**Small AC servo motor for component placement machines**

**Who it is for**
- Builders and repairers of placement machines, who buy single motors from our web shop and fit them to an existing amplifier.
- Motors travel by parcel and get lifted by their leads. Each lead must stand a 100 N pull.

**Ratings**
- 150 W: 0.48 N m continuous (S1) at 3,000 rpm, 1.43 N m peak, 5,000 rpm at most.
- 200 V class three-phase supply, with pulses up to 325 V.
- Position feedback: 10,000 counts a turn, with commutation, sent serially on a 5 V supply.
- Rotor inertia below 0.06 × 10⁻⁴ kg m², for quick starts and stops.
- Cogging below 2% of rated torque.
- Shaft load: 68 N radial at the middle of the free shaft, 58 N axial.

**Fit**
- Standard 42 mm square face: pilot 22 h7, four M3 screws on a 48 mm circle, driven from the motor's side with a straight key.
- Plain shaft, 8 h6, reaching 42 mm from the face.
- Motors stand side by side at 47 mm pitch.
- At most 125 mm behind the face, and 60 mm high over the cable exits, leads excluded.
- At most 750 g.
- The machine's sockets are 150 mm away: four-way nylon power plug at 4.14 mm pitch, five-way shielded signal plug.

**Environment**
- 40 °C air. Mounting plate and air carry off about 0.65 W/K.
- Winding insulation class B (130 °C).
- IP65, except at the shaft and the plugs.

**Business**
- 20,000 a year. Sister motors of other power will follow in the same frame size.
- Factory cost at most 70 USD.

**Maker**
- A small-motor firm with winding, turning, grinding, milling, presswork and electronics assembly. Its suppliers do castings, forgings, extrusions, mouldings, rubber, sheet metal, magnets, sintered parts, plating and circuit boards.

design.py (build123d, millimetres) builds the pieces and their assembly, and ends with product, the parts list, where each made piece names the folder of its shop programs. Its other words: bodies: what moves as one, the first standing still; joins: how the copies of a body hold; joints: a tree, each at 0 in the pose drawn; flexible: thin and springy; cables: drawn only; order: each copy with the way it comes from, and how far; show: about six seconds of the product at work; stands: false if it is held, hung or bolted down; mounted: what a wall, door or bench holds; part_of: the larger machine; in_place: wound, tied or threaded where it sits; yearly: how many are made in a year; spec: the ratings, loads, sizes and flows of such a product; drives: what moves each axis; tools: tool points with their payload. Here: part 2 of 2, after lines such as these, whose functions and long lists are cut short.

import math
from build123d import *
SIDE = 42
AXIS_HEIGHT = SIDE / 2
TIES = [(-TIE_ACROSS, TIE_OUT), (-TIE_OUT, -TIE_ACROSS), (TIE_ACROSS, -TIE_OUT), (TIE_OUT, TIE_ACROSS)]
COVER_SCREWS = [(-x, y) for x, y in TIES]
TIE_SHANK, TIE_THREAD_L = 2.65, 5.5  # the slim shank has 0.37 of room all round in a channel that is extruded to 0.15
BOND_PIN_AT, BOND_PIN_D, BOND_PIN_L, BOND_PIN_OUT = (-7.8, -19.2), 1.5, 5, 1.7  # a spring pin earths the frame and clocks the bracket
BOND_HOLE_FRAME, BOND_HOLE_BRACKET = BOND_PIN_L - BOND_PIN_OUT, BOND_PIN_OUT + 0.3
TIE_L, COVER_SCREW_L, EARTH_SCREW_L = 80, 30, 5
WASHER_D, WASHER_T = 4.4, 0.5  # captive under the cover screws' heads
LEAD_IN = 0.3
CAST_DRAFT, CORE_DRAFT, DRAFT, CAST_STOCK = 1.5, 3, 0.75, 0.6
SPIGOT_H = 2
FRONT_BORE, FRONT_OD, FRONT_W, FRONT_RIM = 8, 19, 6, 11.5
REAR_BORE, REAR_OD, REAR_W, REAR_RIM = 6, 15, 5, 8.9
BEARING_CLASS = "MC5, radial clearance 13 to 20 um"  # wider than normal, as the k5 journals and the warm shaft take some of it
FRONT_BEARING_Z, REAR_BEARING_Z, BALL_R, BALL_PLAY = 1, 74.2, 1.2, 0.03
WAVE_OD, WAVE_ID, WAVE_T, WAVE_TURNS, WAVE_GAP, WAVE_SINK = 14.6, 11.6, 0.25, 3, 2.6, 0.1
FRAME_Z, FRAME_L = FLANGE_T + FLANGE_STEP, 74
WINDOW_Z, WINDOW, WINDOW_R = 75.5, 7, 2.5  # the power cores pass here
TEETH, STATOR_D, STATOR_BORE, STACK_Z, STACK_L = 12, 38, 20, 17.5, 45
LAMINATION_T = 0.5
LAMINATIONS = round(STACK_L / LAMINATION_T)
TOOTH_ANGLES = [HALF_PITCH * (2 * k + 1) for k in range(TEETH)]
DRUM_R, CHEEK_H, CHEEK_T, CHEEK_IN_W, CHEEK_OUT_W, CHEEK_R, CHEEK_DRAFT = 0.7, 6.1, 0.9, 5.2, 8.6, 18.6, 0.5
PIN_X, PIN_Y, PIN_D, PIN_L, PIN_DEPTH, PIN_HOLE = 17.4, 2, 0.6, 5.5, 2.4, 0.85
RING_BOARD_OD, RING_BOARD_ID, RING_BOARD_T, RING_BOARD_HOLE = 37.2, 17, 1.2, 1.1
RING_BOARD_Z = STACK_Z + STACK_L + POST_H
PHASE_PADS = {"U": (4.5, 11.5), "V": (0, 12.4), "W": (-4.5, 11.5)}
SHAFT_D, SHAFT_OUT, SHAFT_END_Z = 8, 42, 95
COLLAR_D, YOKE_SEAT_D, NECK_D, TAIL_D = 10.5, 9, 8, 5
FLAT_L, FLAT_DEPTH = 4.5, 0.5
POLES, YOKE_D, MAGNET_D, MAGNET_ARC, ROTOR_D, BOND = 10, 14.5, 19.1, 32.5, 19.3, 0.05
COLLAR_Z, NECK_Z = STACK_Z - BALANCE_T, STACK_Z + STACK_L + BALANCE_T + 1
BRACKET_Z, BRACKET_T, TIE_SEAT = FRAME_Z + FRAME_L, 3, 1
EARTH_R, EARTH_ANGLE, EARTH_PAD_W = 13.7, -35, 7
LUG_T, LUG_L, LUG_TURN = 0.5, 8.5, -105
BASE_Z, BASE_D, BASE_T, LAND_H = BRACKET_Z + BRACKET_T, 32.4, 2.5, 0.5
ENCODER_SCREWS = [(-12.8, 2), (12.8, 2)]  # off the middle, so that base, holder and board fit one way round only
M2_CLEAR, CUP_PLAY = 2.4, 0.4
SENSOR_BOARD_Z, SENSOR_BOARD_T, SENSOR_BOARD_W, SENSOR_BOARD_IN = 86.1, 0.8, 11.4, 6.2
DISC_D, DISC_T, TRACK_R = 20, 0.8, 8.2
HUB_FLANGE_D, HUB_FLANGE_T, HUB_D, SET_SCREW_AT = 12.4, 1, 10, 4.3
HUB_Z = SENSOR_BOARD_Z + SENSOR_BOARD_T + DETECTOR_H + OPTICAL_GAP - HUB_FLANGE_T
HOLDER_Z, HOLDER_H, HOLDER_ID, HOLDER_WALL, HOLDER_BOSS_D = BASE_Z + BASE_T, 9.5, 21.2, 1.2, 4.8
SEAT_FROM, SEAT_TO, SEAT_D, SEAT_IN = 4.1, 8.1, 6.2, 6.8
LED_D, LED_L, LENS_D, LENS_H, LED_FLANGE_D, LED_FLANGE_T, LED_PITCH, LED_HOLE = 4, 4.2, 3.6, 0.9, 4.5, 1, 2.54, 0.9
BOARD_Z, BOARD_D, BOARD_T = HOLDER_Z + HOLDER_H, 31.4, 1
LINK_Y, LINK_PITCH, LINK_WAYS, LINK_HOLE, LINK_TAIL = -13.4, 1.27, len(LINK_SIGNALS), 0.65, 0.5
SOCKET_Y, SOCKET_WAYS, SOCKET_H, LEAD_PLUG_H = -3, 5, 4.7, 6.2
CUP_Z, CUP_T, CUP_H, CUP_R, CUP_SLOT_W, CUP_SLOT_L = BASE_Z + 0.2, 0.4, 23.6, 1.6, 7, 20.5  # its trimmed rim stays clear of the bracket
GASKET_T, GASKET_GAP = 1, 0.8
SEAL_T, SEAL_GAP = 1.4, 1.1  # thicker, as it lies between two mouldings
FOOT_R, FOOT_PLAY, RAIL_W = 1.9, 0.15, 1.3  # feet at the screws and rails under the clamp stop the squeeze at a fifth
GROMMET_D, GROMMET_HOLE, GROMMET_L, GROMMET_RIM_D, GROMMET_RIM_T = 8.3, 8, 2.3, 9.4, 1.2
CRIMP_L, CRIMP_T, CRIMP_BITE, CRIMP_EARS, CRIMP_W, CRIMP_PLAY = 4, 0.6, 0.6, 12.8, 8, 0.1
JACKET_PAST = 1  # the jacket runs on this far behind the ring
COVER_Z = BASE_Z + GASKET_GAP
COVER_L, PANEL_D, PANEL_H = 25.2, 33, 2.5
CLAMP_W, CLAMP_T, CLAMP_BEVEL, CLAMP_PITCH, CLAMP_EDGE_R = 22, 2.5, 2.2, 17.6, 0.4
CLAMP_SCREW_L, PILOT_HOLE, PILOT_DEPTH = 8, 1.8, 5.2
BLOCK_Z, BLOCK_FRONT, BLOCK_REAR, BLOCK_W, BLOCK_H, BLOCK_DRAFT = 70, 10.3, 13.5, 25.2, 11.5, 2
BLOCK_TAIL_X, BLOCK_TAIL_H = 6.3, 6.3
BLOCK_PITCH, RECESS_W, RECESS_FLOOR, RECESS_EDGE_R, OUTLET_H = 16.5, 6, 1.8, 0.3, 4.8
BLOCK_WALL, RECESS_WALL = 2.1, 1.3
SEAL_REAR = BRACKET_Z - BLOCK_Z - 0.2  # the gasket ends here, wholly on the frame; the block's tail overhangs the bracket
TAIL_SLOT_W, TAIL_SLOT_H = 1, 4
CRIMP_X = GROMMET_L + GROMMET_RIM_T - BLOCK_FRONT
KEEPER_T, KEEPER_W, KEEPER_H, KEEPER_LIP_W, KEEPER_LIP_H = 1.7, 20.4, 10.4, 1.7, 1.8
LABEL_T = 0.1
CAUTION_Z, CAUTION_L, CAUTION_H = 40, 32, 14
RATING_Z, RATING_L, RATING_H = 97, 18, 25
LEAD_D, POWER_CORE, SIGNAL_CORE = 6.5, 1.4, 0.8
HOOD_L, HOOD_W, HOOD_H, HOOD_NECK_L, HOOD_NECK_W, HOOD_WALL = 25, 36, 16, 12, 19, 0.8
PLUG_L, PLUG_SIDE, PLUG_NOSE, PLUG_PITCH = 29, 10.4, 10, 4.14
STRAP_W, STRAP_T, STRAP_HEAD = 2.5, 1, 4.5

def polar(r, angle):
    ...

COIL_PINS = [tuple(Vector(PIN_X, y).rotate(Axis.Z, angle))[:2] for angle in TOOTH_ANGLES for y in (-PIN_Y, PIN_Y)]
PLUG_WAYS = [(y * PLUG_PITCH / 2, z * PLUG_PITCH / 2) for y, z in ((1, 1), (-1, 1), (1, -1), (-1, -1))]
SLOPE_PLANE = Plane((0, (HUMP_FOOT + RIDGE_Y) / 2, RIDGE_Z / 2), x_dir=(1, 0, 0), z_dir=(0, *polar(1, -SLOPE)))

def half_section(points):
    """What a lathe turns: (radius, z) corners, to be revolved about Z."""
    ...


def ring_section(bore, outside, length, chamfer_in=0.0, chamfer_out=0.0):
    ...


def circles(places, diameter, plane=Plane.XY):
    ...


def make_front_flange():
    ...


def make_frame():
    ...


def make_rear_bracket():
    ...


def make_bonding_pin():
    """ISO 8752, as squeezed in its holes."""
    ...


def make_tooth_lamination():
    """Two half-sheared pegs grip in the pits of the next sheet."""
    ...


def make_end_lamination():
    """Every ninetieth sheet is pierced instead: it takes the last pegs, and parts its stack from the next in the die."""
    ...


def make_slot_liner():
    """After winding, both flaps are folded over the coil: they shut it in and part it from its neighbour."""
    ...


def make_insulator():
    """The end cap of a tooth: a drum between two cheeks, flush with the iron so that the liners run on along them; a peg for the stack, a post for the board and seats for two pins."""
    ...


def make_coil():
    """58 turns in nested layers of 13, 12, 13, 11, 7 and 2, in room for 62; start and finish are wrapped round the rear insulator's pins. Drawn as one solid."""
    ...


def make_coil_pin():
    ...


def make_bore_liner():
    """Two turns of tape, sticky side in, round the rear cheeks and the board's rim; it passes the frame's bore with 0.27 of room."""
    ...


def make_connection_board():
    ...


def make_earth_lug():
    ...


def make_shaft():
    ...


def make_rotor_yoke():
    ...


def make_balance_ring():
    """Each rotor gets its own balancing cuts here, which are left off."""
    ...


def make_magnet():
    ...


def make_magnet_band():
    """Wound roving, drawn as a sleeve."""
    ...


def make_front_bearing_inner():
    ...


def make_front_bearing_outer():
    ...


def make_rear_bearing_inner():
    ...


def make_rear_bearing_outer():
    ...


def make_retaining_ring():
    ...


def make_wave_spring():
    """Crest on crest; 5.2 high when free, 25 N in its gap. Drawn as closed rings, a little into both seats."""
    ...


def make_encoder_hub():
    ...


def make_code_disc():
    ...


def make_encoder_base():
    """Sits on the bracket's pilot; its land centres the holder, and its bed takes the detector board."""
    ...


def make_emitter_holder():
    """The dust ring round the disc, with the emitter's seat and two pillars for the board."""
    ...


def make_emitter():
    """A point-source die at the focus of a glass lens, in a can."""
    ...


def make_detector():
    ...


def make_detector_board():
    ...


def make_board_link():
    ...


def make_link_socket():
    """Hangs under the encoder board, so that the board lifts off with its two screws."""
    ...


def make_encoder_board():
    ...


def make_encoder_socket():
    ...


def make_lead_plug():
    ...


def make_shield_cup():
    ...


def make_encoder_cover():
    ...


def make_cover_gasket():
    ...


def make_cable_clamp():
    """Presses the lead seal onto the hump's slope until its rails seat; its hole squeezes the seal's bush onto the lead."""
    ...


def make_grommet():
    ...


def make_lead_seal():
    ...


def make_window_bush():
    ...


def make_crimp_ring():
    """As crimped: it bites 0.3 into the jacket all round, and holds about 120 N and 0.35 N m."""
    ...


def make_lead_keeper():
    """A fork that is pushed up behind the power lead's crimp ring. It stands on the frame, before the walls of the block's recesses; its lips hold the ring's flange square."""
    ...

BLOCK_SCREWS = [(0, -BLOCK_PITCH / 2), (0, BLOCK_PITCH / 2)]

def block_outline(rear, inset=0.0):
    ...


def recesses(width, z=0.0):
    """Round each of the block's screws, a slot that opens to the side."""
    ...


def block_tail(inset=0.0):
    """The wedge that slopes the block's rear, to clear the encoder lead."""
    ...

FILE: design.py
def block_room():
    """Where the power lead's cores turn down into the frame."""
    with BuildPart() as room:
        extrude(block_outline(SEAL_REAR, BLOCK_WALL), BLOCK_H - BLOCK_WALL + 0.4, taper=DRAFT)
        extrude(recesses(RECESS_W + 2 * RECESS_WALL), BLOCK_H, taper=-DRAFT, mode=Mode.SUBTRACT)
        extrude(block_tail(BLOCK_WALL), BLOCK_W, both=True, mode=Mode.SUBTRACT)
    return room.part


def tail_coring():
    """A slot between the sealing wall and the block's rear face."""
    with BuildPart() as slot:
        with BuildSketch():
            with Locations((SEAL_REAR + TAIL_SLOT_W / 2, 0)):
                RectangleRounded(TAIL_SLOT_W, BLOCK_W - 2 * BLOCK_WALL, 0.3)
        extrude(amount=TAIL_SLOT_H, taper=DRAFT)
    return slot.part


def make_outlet_block():
    rooms = [block_room(), tail_coring()]
    with BuildPart() as block:
        extrude(block_outline(BLOCK_REAR), BLOCK_H, taper=BLOCK_DRAFT)
        extrude(block_tail(), BLOCK_W, both=True, mode=Mode.SUBTRACT)
        fillet([e for e in block.edges() if e.bounding_box().min.Z > BLOCK_TAIL_H - 1], 0.5)
        extrude(recesses(RECESS_W, RECESS_FLOOR), BLOCK_H, taper=-DRAFT, mode=Mode.SUBTRACT)
        fillet([e for e in block.edges(Select.LAST) if e.bounding_box().max.Z > BLOCK_H - 0.01 and abs(e.center().X) < RECESS_W], RECESS_EDGE_R)
        add(rooms, mode=Mode.SUBTRACT)
        extrude(circles(BLOCK_SCREWS, 2 * FOOT_R), GASKET_GAP, dir=(0, 0, -1), taper=CORE_DRAFT)
        with Locations(BLOCK_SCREWS):
            Hole(M2_CLEAR / 2)
        extrude(circles([(0, OUTLET_H)], GROMMET_HOLE, Plane.YZ.offset(-BLOCK_FRONT)), BLOCK_WALL + 0.5, mode=Mode.SUBTRACT)
    return block.part


def make_outlet_gasket():
    with BuildPart() as gasket:
        extrude(block_outline(SEAL_REAR), GASKET_T)
        extrude(block_outline(SEAL_REAR, BLOCK_WALL) - recesses(RECESS_W + 2 * RECESS_WALL), GASKET_T, mode=Mode.SUBTRACT)
        with Locations(BLOCK_SCREWS):
            Hole(FOOT_R + FOOT_PLAY)
    return gasket.part


def label(length, height):
    with BuildPart() as film:
        with BuildSketch():
            RectangleRounded(length, height, 0.5)
        extrude(amount=LABEL_T)
    return film.part


def make_caution_label():
    return label(CAUTION_L, CAUTION_H)


def make_rating_label():
    return label(RATING_L, RATING_H)


# ---------------------------------------------------------------- plugs; X points from the lead to the mouth

def make_encoder_plug_shell():
    with BuildPart() as shell:
        Box(HOOD_L, HOOD_W, HOOD_H, align=(Align.MIN, Align.CENTER, Align.CENTER))
        Box(HOOD_NECK_L, HOOD_NECK_W, HOOD_H - 1.6, align=(Align.MAX, Align.CENTER, Align.CENTER))
        fillet([e for e in shell.edges() if 0.01 < abs(e.center().X) < HOOD_L - 0.01 or abs(e.center().X) < 0.01 and e.length > HOOD_H - 0.01 and e.length != HOOD_NECK_W], 0.7)
        with Locations([(1.5, y, z * (HOOD_H / 2 - 1)) for y in (1.5 - HOOD_NECK_W / 2, HOOD_NECK_W / 2 - 1.5) for z in (-1, 1)]):
            Sphere(1.8)  # the rivets that shut its halves
        with Locations((HOOD_WALL + 3, 0, 0)):
            Box(HOOD_L, HOOD_W - 2 * HOOD_WALL, HOOD_H - 2 * HOOD_WALL, align=(Align.MIN, Align.CENTER, Align.CENTER), mode=Mode.SUBTRACT)
        with Locations((2 - HOOD_NECK_L, 0, 0)):
            Box(HOOD_L, HOOD_NECK_W - 4, HOOD_H - 5, align=(Align.MIN, Align.CENTER, Align.CENTER), mode=Mode.SUBTRACT)
        extrude(circles([(0, 0)], LEAD_D, Plane.YZ), -HOOD_NECK_L, mode=Mode.SUBTRACT)
    return shell.part


def make_encoder_plug_insert():
    """The carrier in the shell's mouth, keyed by its D shape; its contacts aren't drawn."""
    with BuildPart() as insert:
        with Locations((HOOD_L - 5, 0, 0)):
            Box(4, HOOD_W - 2 * HOOD_WALL, HOOD_H - 2 * HOOD_WALL, align=(Align.MAX, Align.CENTER, Align.CENTER))
        with BuildSketch(Plane.YZ.offset(HOOD_L - 5)) as nose:
            Trapezoid(20, 8, 80)
            fillet(nose.vertices(), 2)
            with GridLocations(2.8, 0, SOCKET_WAYS, 1):
                Circle(0.55, mode=Mode.SUBTRACT)
        extrude(amount=5)
    return insert.part


def make_power_plug():
    body = PLUG_L - PLUG_NOSE
    with BuildPart() as plug:
        with BuildSketch(Plane.YZ):
            RectangleRounded(PLUG_SIDE, PLUG_SIDE, 0.6)
        extrude(amount=body)
        with BuildSketch(Plane.YZ.offset(body)):
            with Locations(PLUG_WAYS[:3]):
                RectangleRounded(3.8, 3.8, 0.4)
            with Locations(PLUG_WAYS[3]):
                Circle(1.9)  # the round silo keys it
        extrude(amount=PLUG_NOSE)
        with BuildSketch(Plane.XZ.offset(-2)):  # latch
            top = PLUG_SIDE / 2
            Polygon((9, top), (11, top), (11, top + 1), (PLUG_L - 4, top + 1), (PLUG_L - 4, top), (PLUG_L - 2, top + 1), (PLUG_L - 2, top + 2), (3, top + 2), (3, top + 1), (9, top + 1), align=None)
        extrude(amount=4)
        extrude(circles(PLUG_WAYS, 2.6, Plane.YZ), PLUG_L, mode=Mode.SUBTRACT)
    return plug.part


def make_power_contact():
    with BuildPart() as contact:
        revolve(ring_section(POWER_CORE, 2.6, 18, 0, 0.3), Axis.Z)
    return contact.part


def make_cable_tie():
    with BuildPart() as tie:
        revolve(ring_section(LEAD_D - 0.3, LEAD_D + 2 * STRAP_T, STRAP_W).moved(Pos(0, 0, -STRAP_W / 2)), Axis.Z)
        with BuildSketch():
            with Locations((LEAD_D / 2 + STRAP_T / 2, 0)):
                RectangleRounded(STRAP_HEAD - 1, STRAP_HEAD, 0.6, align=(Align.MIN, Align.CENTER))
        extrude(amount=STRAP_HEAD / 2, both=True)
    return tie.part


# ---------------------------------------------------------------- screws

def pan_screw(d, length, head_d, head_h):
    """ISO 7045 head with its cross recess."""
    tip = [(0.38 * d, -length), (d / 2, 0.12 * d - length)]
    with BuildPart() as screw:
        with BuildSketch(Plane.XZ):
            with BuildLine():
                Polyline((0.3 * head_d, head_h), (0, head_h), (0, -length), *tip, (d / 2, 0), (head_d / 2, 0), (head_d / 2, 0.4 * head_h))
                TangentArc((head_d / 2, 0.4 * head_h), (0.3 * head_d, head_h), tangent=(0, 1))
            make_face()
        revolve(axis=Axis.Z)
        for plane in (Plane.XZ, Plane.YZ):
            with BuildSketch(plane):
                Polygon((-0.27 * head_d, head_h), (-0.07 * head_d, 0.3 * head_h), (0.07 * head_d, 0.3 * head_h), (0.27 * head_d, head_h), align=None)
            extrude(amount=0.06 * head_d, both=True, mode=Mode.SUBTRACT)
    return screw.part


def sems_screw(bare, washer_d):
    """A screw with its captive washer, whose underside is the origin."""
    with BuildPart() as screw:
        with Locations((0, 0, WASHER_T)):
            add(bare)
        extrude(circles([(0, 0)], washer_d), WASHER_T)
    return screw.part


def make_tie_screw():
    """A motor through-bolt: its thread is rolled up from the shank."""
    end = TIE_THREAD_L - TIE_L
    with BuildPart() as screw:
        revolve(half_section([(0, -TIE_L), (1.15, -TIE_L), (1.5, 0.35 - TIE_L), (1.5, end), (TIE_SHANK / 2, end + LEAD_IN), (TIE_SHANK / 2, 0),
                              (2.75, 0), (2.75, 2.7), (2.5, 3), (0, 3)]), Axis.Z)
        with BuildSketch(Plane.XY.offset(3)):
            RegularPolygon(2.5 / 2, 6, major_radius=False)
        extrude(amount=-1.65, mode=Mode.SUBTRACT)
    return screw.part


def make_set_screw():
    with BuildPart() as screw:
        revolve(half_section([(0, -3), (0.95, -3), (1.25, -2.7), (1.25, 0), (0, 0)]), Axis.Z)
        with BuildSketch():
            RegularPolygon(1.3 / 2, 6, major_radius=False)
        extrude(amount=-1.2, mode=Mode.SUBTRACT)
    return screw.part


def make_cover_screw():
    return sems_screw(pan_screw(2, COVER_SCREW_L, 4, 1.6), WASHER_D)


def make_encoder_screw():
    return pan_screw(2, 16, 4, 1.6)


def make_outlet_screw():
    return pan_screw(2, 6, 4, 1.6)


def make_earth_screw():
    return sems_screw(pan_screw(2.5, EARTH_SCREW_L, 5, 2.1), 5.5)


def make_clamp_screw():
    return pan_screw(2.2, CLAMP_SCREW_L, 4, 1.5)


# ---------------------------------------------------------------- places

MOTOR = Pos(0, 0, AXIS_HEIGHT) * Plane.YZ.location
FLIP = Rot(180, 0, 0)


def at(z, x=0.0, y=0.0):
    return MOTOR * Pos(x, y, z)


TOOTH_PLACES = [at(STACK_Z + STACK_L / 2) * Rot(0, 0, angle) for angle in TOOTH_ANGLES]
BLOCK_PLACE = Pos(BLOCK_Z, 0, SIDE + GASKET_GAP)
CLAMP_PLACE = at(COVER_Z) * SLOPE_PLANE.location * Pos(0, 0, SEAL_GAP)
GROMMET_PLACE = BLOCK_PLACE * Pos(GROMMET_L - BLOCK_FRONT, 0, OUTLET_H) * Rot(0, -90, 0)
CRIMP_PLACES = [BLOCK_PLACE * Plane.YZ.location * Pos(0, OUTLET_H, CRIMP_X), CLAMP_PLACE * Pos(0, 0, -(SEAL_T + SEAL_GAP) / 2) * FLIP]
EARTH_PLACE = at(BRACKET_Z - SPIGOT_H, *polar(EARTH_R, EARTH_ANGLE)) * Rot(0, 0, EARTH_ANGLE + LUG_TURN)
SOCKET_PLACE = at(BOARD_Z + BOARD_T, 0, SOCKET_Y)
HOOD_ROLL = 9
HOOD_PLACE = Pos(-35, 75, polar(HOOD_H / 2, HOOD_ROLL)[0] + polar(HOOD_W / 2, HOOD_ROLL)[1]) * Rot(0, 0, 54) * Rot(-HOOD_ROLL, 0, 0)
PLUG_PLACE = Pos(27, 79, PLUG_SIDE / 2) * Rot(0, 0, 35)
ENCODER_ROUTE = [(81, 0, 57), (69, 0, 61), (49, 4, 62), (29, 17, 57), (8, 26, 49), (-11, 21, 38), (-29, 16, 26), (-44, 23, 15), (-52, 42, 10), (-49, 55, 10)]
POWER_ROUTE = [(50, 0, 48), (32, 1, 54), (12, 3, 58), (-11, 8, 54), (-33, 15, 42), (-42, 30, 26), (-39, 46, 13), (-24, 58, 6), (-11, 62, 5), (2, 65, 5)]


def stop(place, point, way):
    """A point of a cable and its direction there, both given in that place's coordinates."""
    start = (place * Pos(point)).position
    return start, ((place * Pos(Vector(point) + Vector(way))).position - start).normalized()


def slack(first, route, last):
    """A lead lies in a smooth curve through its route."""
    points = [first[-1][0], *map(Vector, route), last[0][0]]
    ways = [((b - a) * (c - b).length ** 2 + (c - b) * (b - a).length ** 2).normalized() for a, b, c in zip(points, points[1:], points[2:])]
    return [*first, *zip(points[1:], ways), *last]


JACKET_END = CRIMP_L + JACKET_PAST
ENCODER_LEAD = slack([stop(CRIMP_PLACES[1], (0, 0, JACKET_END), (0, 0, -1)), stop(CLAMP_PLACE, (0, 0, CLAMP_T), (0, 0, 1))], ENCODER_ROUTE,
                     [stop(HOOD_PLACE, (x, 0, 0), (1, 0, 0)) for x in (-HOOD_NECK_L, 0)])
POWER_LEAD = slack([stop(BLOCK_PLACE, (x, 0, OUTLET_H), (-1, 0, 0)) for x in (CRIMP_X + JACKET_END, -BLOCK_FRONT)], POWER_ROUTE, [stop(PLUG_PLACE, (-15, 0, 0), (1, 0, 0))])
STRAP_PLACES = [Plane(point, x_dir=Vector(head).cross(way).cross(-way), z_dir=way).location
              for (point, way), head in ((ENCODER_LEAD[-3], (-1, 0.4, 0.7)), (POWER_LEAD[-3], (0.3, -1, 0)))]

if __name__ == "__main__":
    lamination, liner, insulator, coil, pin = make_tooth_lamination(), make_slot_liner(), make_insulator(), make_coil(), make_coil_pin()
    magnet, balance_ring, contact, cable_tie = make_magnet(), make_balance_ring(), make_power_contact(), make_cable_tie()
    tie_screw, cover_screw, encoder_screw, outlet_screw, clamp_screw = make_tie_screw(), make_cover_screw(), make_encoder_screw(), make_outlet_screw(), make_clamp_screw()
    end_lamination, crimp_ring, squeeze = make_end_lamination(), make_crimp_ring(), (GASKET_T - GASKET_GAP) / 2
    assembly = Compound(children=[
        at(0) * make_front_flange(),  # Front flange-1
        at(FRAME_Z) * make_frame(),  # Frame-1
        Pos(WINDOW_Z, 0, AXIS_HEIGHT + STATOR_D / 2) * make_window_bush(),  # Window bush-1
        at(BRACKET_Z) * make_rear_bracket(),  # Rear bracket-1
        at(BRACKET_Z - BOND_HOLE_FRAME, *BOND_PIN_AT) * make_bonding_pin(),  # Bonding pin-1
        *[at(BASE_Z - TIE_SEAT, x, y) * tie_screw for x, y in TIES],  # Tie screw
        *[tooth * Pos(0, 0, k * LAMINATION_T - STACK_L / 2) * lamination for tooth in TOOTH_PLACES for k in range(LAMINATIONS - 1)],  # Tooth lamination
        *[tooth * Pos(0, 0, STACK_L / 2 - LAMINATION_T) * end_lamination for tooth in TOOTH_PLACES],  # End lamination
        *[tooth * side * liner for tooth in TOOTH_PLACES for side in (Pos(), FLIP)],  # Slot liner
        *[tooth * end * Pos(0, 0, STACK_L / 2) * insulator for tooth in TOOTH_PLACES for end in (FLIP, Pos())],  # Insulator
        *[tooth * coil for tooth in TOOTH_PLACES],  # Coil
        *[at(STACK_Z + STACK_L + CHEEK_H - PIN_DEPTH, x, y) * pin for x, y in COIL_PINS],  # Coil pin
        at(RING_BOARD_Z) * make_connection_board(),  # Connection board-1
        at(STACK_Z + STACK_L) * make_bore_liner(),  # Bore liner-1
        EARTH_PLACE * make_earth_lug(),  # Earth lug-1
        EARTH_PLACE * Pos(0, 0, -LUG_T) * FLIP * make_earth_screw(),  # Earth screw-1
        at(0) * make_shaft(),  # Shaft-1
        at(STACK_Z) * make_rotor_yoke(),  # Rotor yoke-1
        *[at(STACK_Z + BOND) * Rot(0, 0, 360 / POLES * k) * magnet for k in range(POLES)],  # Magnet
        at(STACK_Z + BOND) * make_magnet_band(),  # Magnet band-1
        *[at(z) * balance_ring for z in (COLLAR_Z, STACK_Z + STACK_L)],  # Balance ring
        at(FRONT_BEARING_Z) * make_front_bearing_inner(),  # Front bearing inner-1
        at(FRONT_BEARING_Z) * make_front_bearing_outer(),  # Front bearing outer-1
        at(FRONT_BEARING_Z + FRONT_W) * make_retaining_ring(),  # Retaining ring-1
        at(REAR_BEARING_Z) * make_rear_bearing_inner(),  # Rear bearing inner-1
        at(REAR_BEARING_Z) * make_rear_bearing_outer(),  # Rear bearing outer-1
        at(REAR_BEARING_Z + REAR_W + WAVE_GAP / 2) * make_wave_spring(),  # Wave spring-1
        at(BASE_Z) * make_encoder_base(),  # Encoder base-1
        at(SENSOR_BOARD_Z) * make_detector_board(),  # Detector board-1
        at(SENSOR_BOARD_Z + SENSOR_BOARD_T, 0, -TRACK_R) * make_detector(),  # Detector-1
        at(SENSOR_BOARD_Z + SENSOR_BOARD_T, 0, LINK_Y) * make_board_link(),  # Board link-1
        at(HUB_Z) * make_encoder_hub(),  # Encoder hub-1
        at(HUB_Z + HUB_FLANGE_T) * make_code_disc(),  # Code disc-1
        at(HUB_Z + SET_SCREW_AT, 0, TAIL_D / 2 - FLAT_DEPTH + 3) * Rot(-90, 0, 0) * make_set_screw(),  # Set screw-1
        at(HOLDER_Z) * make_emitter_holder(),  # Emitter holder-1
        at(HOLDER_Z + SEAT_TO + LED_FLANGE_T, 0, -TRACK_R) * FLIP * make_emitter(),  # Emitter-1
        at(BOARD_Z) * make_encoder_board(),  # Encoder board-1
        at(BOARD_Z, 0, LINK_Y) * make_link_socket(),  # Link socket-1
        *[at(BOARD_Z + BOARD_T, x, y) * encoder_screw for x, y in ENCODER_SCREWS],  # Encoder screw
        SOCKET_PLACE * make_encoder_socket(),  # Encoder socket-1
        SOCKET_PLACE * make_lead_plug(),  # Lead plug-1
        at(CUP_Z) * make_shield_cup(),  # Shield cup-1
        at(BASE_Z - squeeze) * make_cover_gasket(),  # Cover gasket-1
        at(COVER_Z) * make_encoder_cover(),  # Encoder cover-1
        *[at(COVER_Z + COVER_L, x, y) * cover_screw for x, y in COVER_SCREWS],  # Cover screw
        CLAMP_PLACE * make_cable_clamp(),  # Cable clamp-1
        *[CLAMP_PLACE * Pos(side * CLAMP_PITCH / 2, 0, CLAMP_T) * clamp_screw for side in (-1, 1)],  # Clamp screw
        CLAMP_PLACE * Pos(0, 0, (SEAL_T - SEAL_GAP) / 2) * make_lead_seal(),  # Lead seal-1
        BLOCK_PLACE * Pos(0, 0, -GASKET_GAP - squeeze) * make_outlet_gasket(),  # Outlet gasket-1
        BLOCK_PLACE * make_outlet_block(),  # Outlet block-1
        *[BLOCK_PLACE * Pos(x, y, RECESS_FLOOR) * outlet_screw for x, y in BLOCK_SCREWS],  # Outlet screw
        GROMMET_PLACE * make_grommet(),  # Grommet-1
        *[place * crimp_ring for place in CRIMP_PLACES],  # Crimp ring
        CRIMP_PLACES[0] * Pos(0, 0, CRIMP_T + KEEPER_T) * Rot(0, 180, 0) * make_lead_keeper(),  # Lead keeper-1
        Pos(CAUTION_Z, -SIDE / 2, AXIS_HEIGHT) * Rot(90, 0, 0) * make_caution_label(),  # Caution label-1
        Pos(COVER_Z, -SIDE / 2, AXIS_HEIGHT) * Rot(0, 0, DRAFT) * Pos(RATING_Z - COVER_Z, 0, 0) * Rot(90, 0, 0) * make_rating_label(),  # Rating label-1
        HOOD_PLACE * make_encoder_plug_shell(),  # Encoder plug shell-1
        HOOD_PLACE * make_encoder_plug_insert(),  # Encoder plug insert-1
        PLUG_PLACE * make_power_plug(),  # Power plug-1
        *[PLUG_PLACE * Pos(8, y, z) * Rot(0, 90, 0) * contact for y, z in PLUG_WAYS],  # Power contact
        *[place * cable_tie for place in STRAP_PLACES],  # Cable tie
    ])


# ---------------------------------------------------------------- wiring

def cable(d, finish, stops):
    return {"d": d, "finish": finish, "through": [["stator", [round(v, 2) for v in point], [round(v, 3) for v in way]] for point, way in stops]}


LAY = POWER_CORE / 2 + 0.1  # the four cores lie this far off the lead's middle, each way
EARTH_LOOP_R, EARTH_LOOP_Z = 14.5, 77.7
SIGNAL_LOOP = [(0, 13, 104, 270), (5, 7.2, 105, 325), (10, -1, 105, 280), (8.5, -9, 105.5, 230), (3.5, -11, 106, 160), (0, -6.2, 106.6, 90)]  # x, y, z, heading


def from_jacket(x, y, across, behind):
    """A power core from the jacket's end, down into the frame's window."""
    return [stop(CRIMP_PLACES[0], (x, y, JACKET_END), (0, 0, 1)), stop(MOTOR, (across, SIDE / 2 - 1, WINDOW_Z + behind), (0, -1, 0))]


def phase_core(phase, *way):
    """On in a quarter turn to its pad."""
    face = RING_BOARD_Z + RING_BOARD_T
    return [*from_jacket(*way), *[stop(MOTOR, (*PHASE_PADS[phase], z), (0, 0, -1)) for z in (face + 0.5, face)]]


def earth_core(*way):
    """On the long way round the bearing boss: this loop lets the bracket lie beside the frame while the lug is screwed to it."""
    loop = [stop(MOTOR, (*polar(EARTH_LOOP_R, angle), EARTH_LOOP_Z), (*polar(1, angle + 90), 0)) for angle in (130, 175, 220, 260)]
    return [*from_jacket(*way), *loop, *[stop(EARTH_PLACE, (x, 0, -1.2), (-1, 0, 0)) for x in (LUG_L, LUG_L - 3)]]


def plug_core(y, z):
    return [stop(PLUG_PLACE, (-15, math.copysign(LAY, y), math.copysign(LAY, z)), (1, 0, 0)), stop(PLUG_PLACE, (0, y, z), (1, 0, 0)), stop(PLUG_PLACE, (10, y, z), (1, 0, 0))]


def signal_core(x):
    """From the jacket's end, through the hump's floor and the cup's slot, and round a loop into the board's plug: the loop lets the cover lie aside while it is plugged."""
    loop = [stop(MOTOR, Vector(*middle) + Vector(polar(x, heading - 90)), (*polar(1, heading), 0)) for *middle, heading in SIGNAL_LOOP]
    return [stop(CRIMP_PLACES[1], (-x, -0.8, JACKET_END), (0, 0, 1)), stop(MOTOR, (-x, 18.6, COVER_Z + 9.9), (0, -0.8, 0.6)), stop(MOTOR, (-x, 17.5, COVER_Z + 14), (0, 0, 1)),
            *loop, *[stop(SOCKET_PLACE, (x, 0, z), (0, 0, -1)) for z in (LEAD_PLUG_H, LEAD_PLUG_H - 1)]]


POWER_COLOURS = ["red plastic", "white plastic", "black plastic", "#7fae2a plastic"]
SIGNAL_COLOURS = ["white plastic", "black plastic", "#58a8e0 plastic", "#7a45a8 plastic", "grey plastic"]


# ---------------------------------------------------------------- product

def copies(name, count):
    return [f"{name}-{k + 1}" for k in range(count)]


def sheet(tooth, k):
    tooth, k = tooth % TEETH, k % LAMINATIONS
    return f"End lamination-{tooth + 1}" if k == LAMINATIONS - 1 else f"Tooth lamination-{tooth * (LAMINATIONS - 1) + k + 1}"


def pair(name, tooth):
    return f"{name}-{2 * tooth + 1}", f"{name}-{2 * tooth + 2}"


def put(names, way=None, travel=10):
    return {"put": [names] if isinstance(names, str) else list(names), **({"from": list(way), "travel": travel} if way is not None else {})}


def made(name, material, finish, **more):
    return {name: {"folder": name.lower().replace(" ", "_"), "material": material, "finish": finish, **more}}


def ball_bearing(size):
    return {"bought": f"BEARING {size} ZZ {BEARING_CLASS}", "material": "bearing steel 100Cr6", "finish": "steel"}


def tapped(d, pitch, places, z0, z1):
    return [{"male": False, "d": d, "pitch": pitch, "from": [x, y, z0], "to": [x, y, z1]} for x, y in places]


REAR, FRONT, UP, DOWN = (1, 0, 0), (-1, 0, 0), (0, 0, 1), (0, 0, -1)
OFF_SLOPE = tuple(stop(CLAMP_PLACE, (0, 0, 0), (0, 0, 1))[1])
PLUG_BACK, HOOD_MOUTH = tuple(stop(PLUG_PLACE, (0, 0, 0), (-1, 0, 0))[1]), tuple(stop(HOOD_PLACE, (0, 0, 0), (1, 0, 0))[1])
WELDED = [LAMINATIONS * k // 5 for k in (1, 2, 3, 4)]  # four laser spots, 0.5 deep, on each seam of the ring's outside
BLACK = "#1b1c1e plastic"


def wound_tooth(k):
    sideways = [tuple(stop(TOOTH_PLACES[k], (0, 0, 0), (0, y, 0))[1]) for y in (1, -1)]
    return {"group": f"tooth {k + 1}", "steps": [
        put(sheet(k, -1)), *[put(sheet(k, n), FRONT, 2) for n in reversed(range(LAMINATIONS - 1))],  # the die does this: it hands over a finished stack
        *[put(name, way, 5) for name, way in zip(pair("Insulator", k), (FRONT, REAR))],
        *[put(name, way, 5) for name, way in zip(pair("Slot liner", k), sideways)],
        put(pair("Coil pin", k), REAR, 5), {"put": [f"Coil-{k + 1}"], "in_place": "wound"}]}


def tooth_joins(k):
    return [
        *[[sheet(k, n), sheet(k, n + 1), "press"] for n in range(LAMINATIONS - 1)],  # the interlocks
        *[[sheet(k, n), sheet(k + 1, n), "weld"] for n in WELDED],
        [sheet(k, LAMINATIONS // 2), "Frame-1", "glue"],  # the hot frame is shrunk over all the sheets, with retaining compound
        *[[name, f"Coil-{k + 1}", "glue"] for name in (*pair("Slot liner", k), *pair("Insulator", k))],  # impregnating varnish
        *[[name, sheet(k, n), "glue"] for name, n in zip(pair("Insulator", k), (0, -1))],
        *[[name, other, how] for name in pair("Coil pin", k)
          for other, how in ((pair("Insulator", k)[1], "glue"), (f"Coil-{k + 1}", "solder"), ("Connection board-1", "solder"))]]


product = {
    "name": "AC servo motor, 150 W, 42 mm frame",
    "yearly": 20000,
    "part_of": "component placement machine",
    "pieces": {
        **made("Front flange", "aluminium A380", "#8f918f cast aluminium", threads=tapped(3, 0.5, TIES, FRAME_Z, 0)),
        **made("Frame", "aluminium 6063-T6", "anodised aluminium"),
        **made("Rear bracket", "aluminium A380", "#9b9d9b cast aluminium"),
        **made("Tooth lamination", "electrical steel M400-50A", "steel"),
        **made("End lamination", "electrical steel M400-50A", "steel"),
        **made("Insulator", "PBT-GF30 V0", "#e6dfc8 plastic"),
        **made("Connection board", "FR4", "green"),
        **made("Shaft", "steel C45", "steel"),
        **made("Rotor yoke", "free-cutting steel 11SMnPb30", "steel"),
        **made("Balance ring", "brass C360", "brass"),
        **made("Encoder hub", "aluminium 6061-T6", "aluminium"),
        **made("Encoder base", "PBT-GF30", BLACK),
        **made("Emitter holder", "PBT-GF30", BLACK),
        **made("Detector board", "FR4", "green"),
        **made("Encoder board", "FR4", "green"),
        **made("Shield cup", "steel DC01", "zinc steel"),
        **made("Cover gasket", "rubber NBR", "black rubber"),
        **made("Encoder cover", "PBT-GF30 V0", BLACK),
        **made("Cable clamp", "PBT-GF30 V0", BLACK),
        **made("Lead seal", "rubber NBR", "black rubber"),
        **made("Grommet", "rubber NBR", "black rubber"),
        **made("Lead keeper", "PBT-GF30 V0", BLACK),
        **made("Window bush", "rubber NBR", "black rubber"),
        **made("Outlet gasket", "rubber NBR", "black rubber"),
        **made("Outlet block", "PBT-GF30 V0", BLACK),

        "Coil": {"bought": "enamelled copper wire 0.355, grade 2, class F, 58 turns, 1.15 ohm", "material": "copper", "finish": "copper", "grams": 6},
        "Slot liner": {"bought": "slot liner, polyester film 0.125, class B, cut and creased", "material": "PET", "finish": "white plastic", "grams": 0.15},
        "Bore liner": {"bought": "self-adhesive polyimide insulating tape 0.06 x 11, class H", "material": "polyimide", "finish": "#c9821e plastic", "grams": 0.2},
        "Coil pin": {"bought": "tinned brass terminal pin 0.6 x 5.5", "material": "brass C260", "finish": "tin", "grams": 0.015},
        "Earth lug": {"bought": "crimp ring terminal M2.5, 0.5 mm2", "material": "copper", "finish": "tin", "grams": 0.2},
        "Bonding pin": {"bought": "slotted spring pin ISO 8752 1.5 x 5", "material": "stainless spring steel 301", "finish": "stainless steel", "grams": 0.04},
        "Magnet": {"bought": "sintered NdFeB arc magnet N42SH, 32.5 degrees x 45, nickel-plated", "material": "NdFeB", "finish": "nickel", "grams": 3.65},
        "Magnet band": {"bought": "aramid roving in epoxy", "material": "aramid cord", "finish": "#c9a23a plastic", "grams": 0.4},
        "Front bearing inner": ball_bearing(698),
        "Front bearing outer": ball_bearing(698),
        "Rear bearing inner": ball_bearing(696),
        "Rear bearing outer": ball_bearing(696),
        "Retaining ring": {"bought": "internal circlip DIN 472 19 x 1", "material": "spring steel", "finish": "blackened steel", "grams": 0.8, "flexible": True},
        "Wave spring": {"bought": "three-turn wave spring for a 15 bore, free 5.2, 25 N at 2.6", "material": "spring steel", "finish": "steel", "grams": 0.4, "flexible": True},
        "Code disc": {"bought": "chrome-on-glass code disc 20 x 0.8, 500 lines, index and three commutation tracks for ten poles", "material": "glass", "finish": "clear", "grams": 0.5},
        "Emitter": {"bought": "collimated encoder LED, 850 nm, 20 mA, 4 mm lens can, parallel within 1.5 degrees, rated 125 C", "material": "glass", "finish": "clear", "grams": 0.2},
        "Detector": {"bought": "phased photodiode array with glass mask, gain control and fivefold interpolator, 5 V, DFN-8, rated 125 C", "material": "epoxy", "finish": "black plastic", "grams": 0.05},
        "Board link": {"bought": "pin header 1 x 8, 1.27 pitch, long pins, rated 125 C", "material": "brass C260", "finish": "black plastic", "grams": 0.15},
        "Link socket": {"bought": "socket strip 1 x 8, 1.27 pitch, 4.6 high, rated 125 C", "material": "PBT-GF30", "finish": "black plastic", "grams": 0.15},
        "Encoder socket": {"bought": "Molex Pico-Clasp header 501331-0507, rated 105 C", "material": "PA6", "finish": "#e8e2d0 plastic", "grams": 0.1},
        "Lead plug": {"bought": "Molex Pico-Clasp housing 501330-0500 with contacts, rated 105 C", "material": "PBT-GF30", "finish": "white plastic", "grams": 0.1},
        "Encoder plug shell": {"bought": "shielded encoder plug, 5 ways, plated shell", "material": "zinc", "finish": "nickel", "grams": 26},
        "Encoder plug insert": {"bought": "shielded encoder plug, 5 ways, plated shell", "material": "PBT-GF30", "finish": "black plastic", "grams": 4},
        "Power plug": {"bought": "nylon power plug, 4 ways at 4.14, 600 V 9 A", "material": "PA6", "finish": "#e9e7dc plastic", "grams": 2},
        "Power contact": {"bought": "nylon power plug, 4 ways at 4.14, 600 V 9 A", "material": "brass C260", "finish": "tin", "grams": 0.2},
        "Crimp ring": {"bought": "crimp flange for strain relief, on a 6.5 jacket", "material": "brass C260", "finish": "tin", "grams": 0.7},
        "Cable tie": {"bought": "cable tie 2.5 mm, cut off", "material": "PA6", "finish": "black plastic", "grams": 0.15},
        "Caution label": {"bought": "self-adhesive polyester label 32 x 14", "material": "PET", "finish": "#d4d7d8 plastic", "grams": 0.06},
        "Rating label": {"bought": "self-adhesive polyester label 18 x 25", "material": "PET", "finish": "#e4e5e2 plastic", "grams": 0.06},
        "Tie screw": {"bought": "socket head tie screw M3 x 80, reduced shank, class 12.9", "material": "alloy steel 42CrMo4", "finish": "blackened steel", "grams": 4,
                      "threads": [{"male": True, "d": 3, "pitch": 0.5, "from": [0, 0, TIE_THREAD_L - TIE_L], "to": [0, 0, -TIE_L]}]},
        "Cover screw": {"bought": "long pan head screw M2 x 30 with captive washer, cross recess", "material": "bolt steel 23MnB4", "finish": "blackened steel", "grams": 0.85,
                        "threads": [{"male": True, "d": 2, "pitch": 0.4, "from": [0, 0, 16 - COVER_SCREW_L], "to": [0, 0, WASHER_T - COVER_SCREW_L]}]},
        "Encoder screw": {"bought": "ISO7045 M2x16"},
        "Outlet screw": {"bought": "ISO7045 M2x6", "finish": "blackened steel"},
        "Earth screw": {"bought": "pan head earth screw M2.5 x 5 with captive toothed washer", "material": "bolt steel 23MnB4", "finish": "zinc steel", "grams": 0.5,
                        "threads": [{"male": True, "d": 2.5, "pitch": 0.45, "from": [0, 0, 0], "to": [0, 0, WASHER_T - EARTH_SCREW_L]}]},
        "Clamp screw": {"bought": "blunt thread-forming screw for plastics 2.2 x 8, pan head", "material": "bolt steel 23MnB4", "finish": "blackened steel", "grams": 0.3,
                        "threads": [{"male": True, "d": 2.2, "pitch": -0.98, "from": [0, 0, 0], "to": [0, 0, -CLAMP_SCREW_L]}]},
        "Set screw": {"bought": "ISO4026 M2.5x3"},
    },
    "bodies": {
        "stator": ["Front flange-1"],
        "rotor": ["Shaft-1", "Rotor yoke-1", *copies("Magnet", POLES), "Magnet band-1", *copies("Balance ring", 2),
                  "Front bearing inner-1", "Rear bearing inner-1", "Encoder hub-1", "Code disc-1", "Set screw-1"],
    },
    # Every machine screw but the earth screw takes medium thread locker, which no join lists
    "joins": [
        *[join for k in range(TEETH) for join in tooth_joins(k)],
        *[[name, "Shaft-1", "press"] for name in ("Rotor yoke-1", "Balance ring-1", "Front bearing inner-1", "Rear bearing inner-1")],
        ["Balance ring-2", "Shaft-1", "glue"],
        *[["Frame-1", name, "glue"] for name in ("Front flange-1", "Rear bracket-1")],  # sealant on the spigots only: the end faces stay bare and dry, and the tie screws hold, at 0.6 N m
        *[["Bonding pin-1", name, "press"] for name in ("Frame-1", "Rear bracket-1")],
        *[[name, "Frame-1", "glue"] for name in copies("Outlet screw", 2)],  # thread sealant, as these holes open into the motor
        ["Bore liner-1", "Connection board-1", "glue"],
        *[[name, other, "glue"] for name in copies("Magnet", POLES) for other in ("Rotor yoke-1", "Magnet band-1")],
        ["Front bearing outer-1", "Front flange-1", "glue"],  # retaining compound
        ["Retaining ring-1", "Front flange-1", "snap"],
        ["Code disc-1", "Encoder hub-1", "glue"],
        ["Detector board-1", "Encoder base-1", "glue"],
        *[[name, "Detector board-1", "solder"] for name in ("Detector-1", "Board link-1")],
        *[[name, "Encoder board-1", "solder"] for name in ("Link socket-1", "Emitter-1", "Encoder socket-1")],
        ["Lead plug-1", "Encoder socket-1", "press"],  # a friction lock, which fingers undo
        ["Board link-1", "Link socket-1", "press"],  # sprung contacts
        ["Window bush-1", "Frame-1", "glue"],
        ["Shield cup-1", "Encoder base-1", "glue"],  # dabs of silicone, which peel off for service; the cover shuts it in
        ["Grommet-1", "Outlet block-1", "press"],
        ["Caution label-1", "Frame-1", "glue"],
        ["Rating label-1", "Encoder cover-1", "glue"],
    ],
    "joints": [{"name": "shaft", "type": "hinge", "on": "stator", "moves": "rotor", "at": [0, 0, AXIS_HEIGHT], "axis": [1, 0, 0]}],
    # 232 turns a phase give 0.4 N m/A with the magnets hot: 1.25 A rated and 3.9 A peak (rms), and 132 V between lines, cold, at the top speed of 5,000 rpm.
    # At its rating it loses 36 W: 29 in the copper (4.6 ohm a phase, cold), 6 in the iron and 1 in the bearings. On a mounting plate, at 0.65 W/K in 40 C air,
    # frame and encoder reach 95 C and the winding 110 C; class B allows 130 C, and the encoder's parts 105 C or more.
    "drives": [{"joint": "shaft", "by": ["Coil-1", "Magnet-1"], "rated": 0.48, "peak": 1.43, "speed": 30000, "brake": False}],
    "tools": [{"on": "Shaft-1", "at": [-SHAFT_OUT / 2, 0, AXIS_HEIGHT], "payload_kg": 6.9}],
    # Motor rail: the amplifier's three-phase output, 200 V class (pulses of 325 V at most), 1.25 A rated and 3.9 A peak. Power plug (9 A), power lead 4 x 0.5 mm2:
    #   U red, V white and W black to the connection board, four coils a phase, star point; green-yellow to the lug on the rear bracket.
    # Encoder rail: the amplifier's 5 V, 0.1 A. Metal plug, encoder lead: 5 V white, 0 V black, data pair blue and violet, shield grey,
    #   to the encoder board's socket; the board feeds the emitter, and the detector through the board link.
    # There is no brake, fan, fuse or stop button: the amplifier, in the machine's cabinet, trips on overload, cuts the power and shorts the phases.
    # The earth passes from the bracket through the bonding pin, which bites into both, to the frame and the core that is shrunk in its bare bore;
    #   through the tie screws to the flange; and through the bare, clamped end faces as well.
    # The cores are drawn only where they are out of their jackets
    "cables": [
        cable(LEAD_D, "black rubber", POWER_LEAD),
        cable(LEAD_D, "black rubber", ENCODER_LEAD),
        *[cable(POWER_CORE, colour, way) for colour, way in zip(POWER_COLOURS, (
            phase_core("U", LAY, -LAY, 1.4, -0.6), phase_core("V", LAY, LAY, 0.8, 1.2), phase_core("W", -LAY, -LAY, -1.4, -0.6), earth_core(-LAY, LAY, -1, 1.6)))],
        *[cable(POWER_CORE, colour, plug_core(y, z)) for colour, (y, z) in zip(POWER_COLOURS, PLUG_WAYS)],
        *[cable(SIGNAL_CORE, colour, signal_core(k - 2)) for k, colour in enumerate(SIGNAL_COLOURS)],
    ],
    "order": [
        *[wound_tooth(k) for k in range(TEETH)],
        # The wound teeth are closed all at once round a mandrel
        {"group": "stator core", "steps": [put("@tooth 1"), *[put(f"@tooth {k + 1}", REAR, 60) for k in range(1, TEETH)], put("Connection board-1", REAR, 5),
                                           {"put": ["Bore liner-1"], "in_place": "wound"}]},
        # The power lead, with ring and grommet on it and no plug yet, is drawn through the block from inside; the keeper locks it
        {"group": "outlet", "steps": [put("Outlet block-1"), {"put": ["Grommet-1"], "path": [[2.5, 0, 0], [0, 0, -12]]}, put("Crimp ring-1", DOWN, 12), put("Lead keeper-1", DOWN, 12)]},
        # Its cores go in at the window as the block comes down. U, V and W are soldered from the frame's open rear end, and the earth core hangs out of it
        {"group": "stator", "steps": [put("Frame-1"), put("@stator core", REAR, 75), put("Bonding pin-1", REAR, 5), put("Window bush-1", UP),
                                      put("Outlet gasket-1", UP), put("@outlet", UP), put(copies("Outlet screw", 2), UP, 18)]},
        {"group": "rotor", "steps": [
            put("Shaft-1"), put("Balance ring-1", REAR, 85), put("Rotor yoke-1", REAR, 85), put(copies("Magnet", POLES), REAR, 85), put("Balance ring-2", REAR, 40),
            {"put": ["Magnet band-1"], "in_place": "wound"}, put(["Rear bearing inner-1", "Rear bearing outer-1"], REAR, 25)]},
        {"group": "bracket", "steps": [put("Rear bracket-1"), put("Earth lug-1", FRONT), put("Earth screw-1", FRONT), put("Wave spring-1", FRONT)]},
        # The encoder lead goes into the cover from outside, small plug first
        {"group": "cover", "steps": [put("Encoder cover-1"), put("Crimp ring-2", OFF_SLOPE), put("Lead seal-1", OFF_SLOPE), put("Cable clamp-1", OFF_SLOPE),
                                     put(copies("Clamp screw", 2), OFF_SLOPE)]},
        {"group": "detector", "steps": [put("Detector board-1"), put(["Detector-1", "Board link-1"], REAR, 5)]},
        # The hub turns on a mandrel of the tail's size, its set screw tight. The disc's tracks are run true to 0.005 under a microscope (one count), and UV light cures it there
        {"group": "disc", "steps": [put("Encoder hub-1"), put("Code disc-1", REAR)]},
        {"group": "board", "steps": [put("Encoder board-1"), put("Encoder socket-1", REAR, 5), put(["Emitter-1", "Link socket-1"], FRONT, 5)]},
        {"group": "encoder plug", "steps": [put("Encoder plug shell-1"), put("Encoder plug insert-1", HOOD_MOUTH, 12)]},
        {"group": "power plug", "steps": [put("Power plug-1"), put(copies("Power contact", 4), PLUG_BACK, 28)]},
        put("Front flange-1"),
        put(["Front bearing inner-1", "Front bearing outer-1"], REAR, 12),
        put("Retaining ring-1", REAR, 5),
        put("@rotor", REAR, 55),
        put("@stator", REAR, 90),
        put("@bracket", REAR, 22),  # it got its lug beside the frame, on the earth core's loop
        put(copies("Tie screw", 4), REAR, 85),
        put("Encoder base-1", REAR, 12),
        put("@detector", REAR, 12),
        put("@disc", REAR, 12),  # onto the shoulder, which sets the gap
        put("Set screw-1", UP),
        put("Emitter holder-1", REAR, 12),
        put("@board", REAR, 12),
        put(copies("Encoder screw", 2), REAR, 18),  # while the shaft is driven, the head is shifted on its pilot to the best signal; then these are tightened
        put("Cover gasket-1", REAR, 25),
        put("Lead plug-1", REAR),  # the cover lies aside meanwhile, on the signal cores' loop
        put("Shield cup-1", REAR, 25),
        put("@cover", REAR, 25),
        put(copies("Cover screw", 4), REAR, 35),
        put("@encoder plug", UP),
        put("@power plug", UP),
        {"put": copies("Cable tie", 2), "in_place": "tied"},
        put(["Caution label-1", "Rating label-1"], (0, -1, 0)),
    ],
    "show": [{"move": {"shaft": 90}, "seconds": 0.6}, {"move": {"shaft": 180}, "seconds": 0.6}, {"move": {"shaft": 360}, "seconds": 0.8},
             {"move": {"shaft": 1440}, "seconds": 2, "steady": True}, {"move": {"shaft": 0}, "seconds": 2}],
    "stands": False,
    "mounted": ["Front flange-1"],  # in use four M3 screws hold it to the machine, which also takes most of its heat
    "spec": {
        "grams": 650,
        "volts": 200, "watts": 150, "ip": 65,  # watts at the shaft; IP65 but for the shaft's passage and the plugs
        "mates": [["Front flange-1", "PCD 48"]],
        "loads": [{"on": "Shaft-1", "newtons": 68, "way": [0, 0, -1], "at": [-SHAFT_OUT / 2, 0, AXIS_HEIGHT]},
                  {"on": "Shaft-1", "newtons": 58, "way": [1, 0, 0], "at": [-SHAFT_OUT, 0, AXIS_HEIGHT]},
                  {"joint": "shaft", "newton_metres": 1.43}],
    },
}
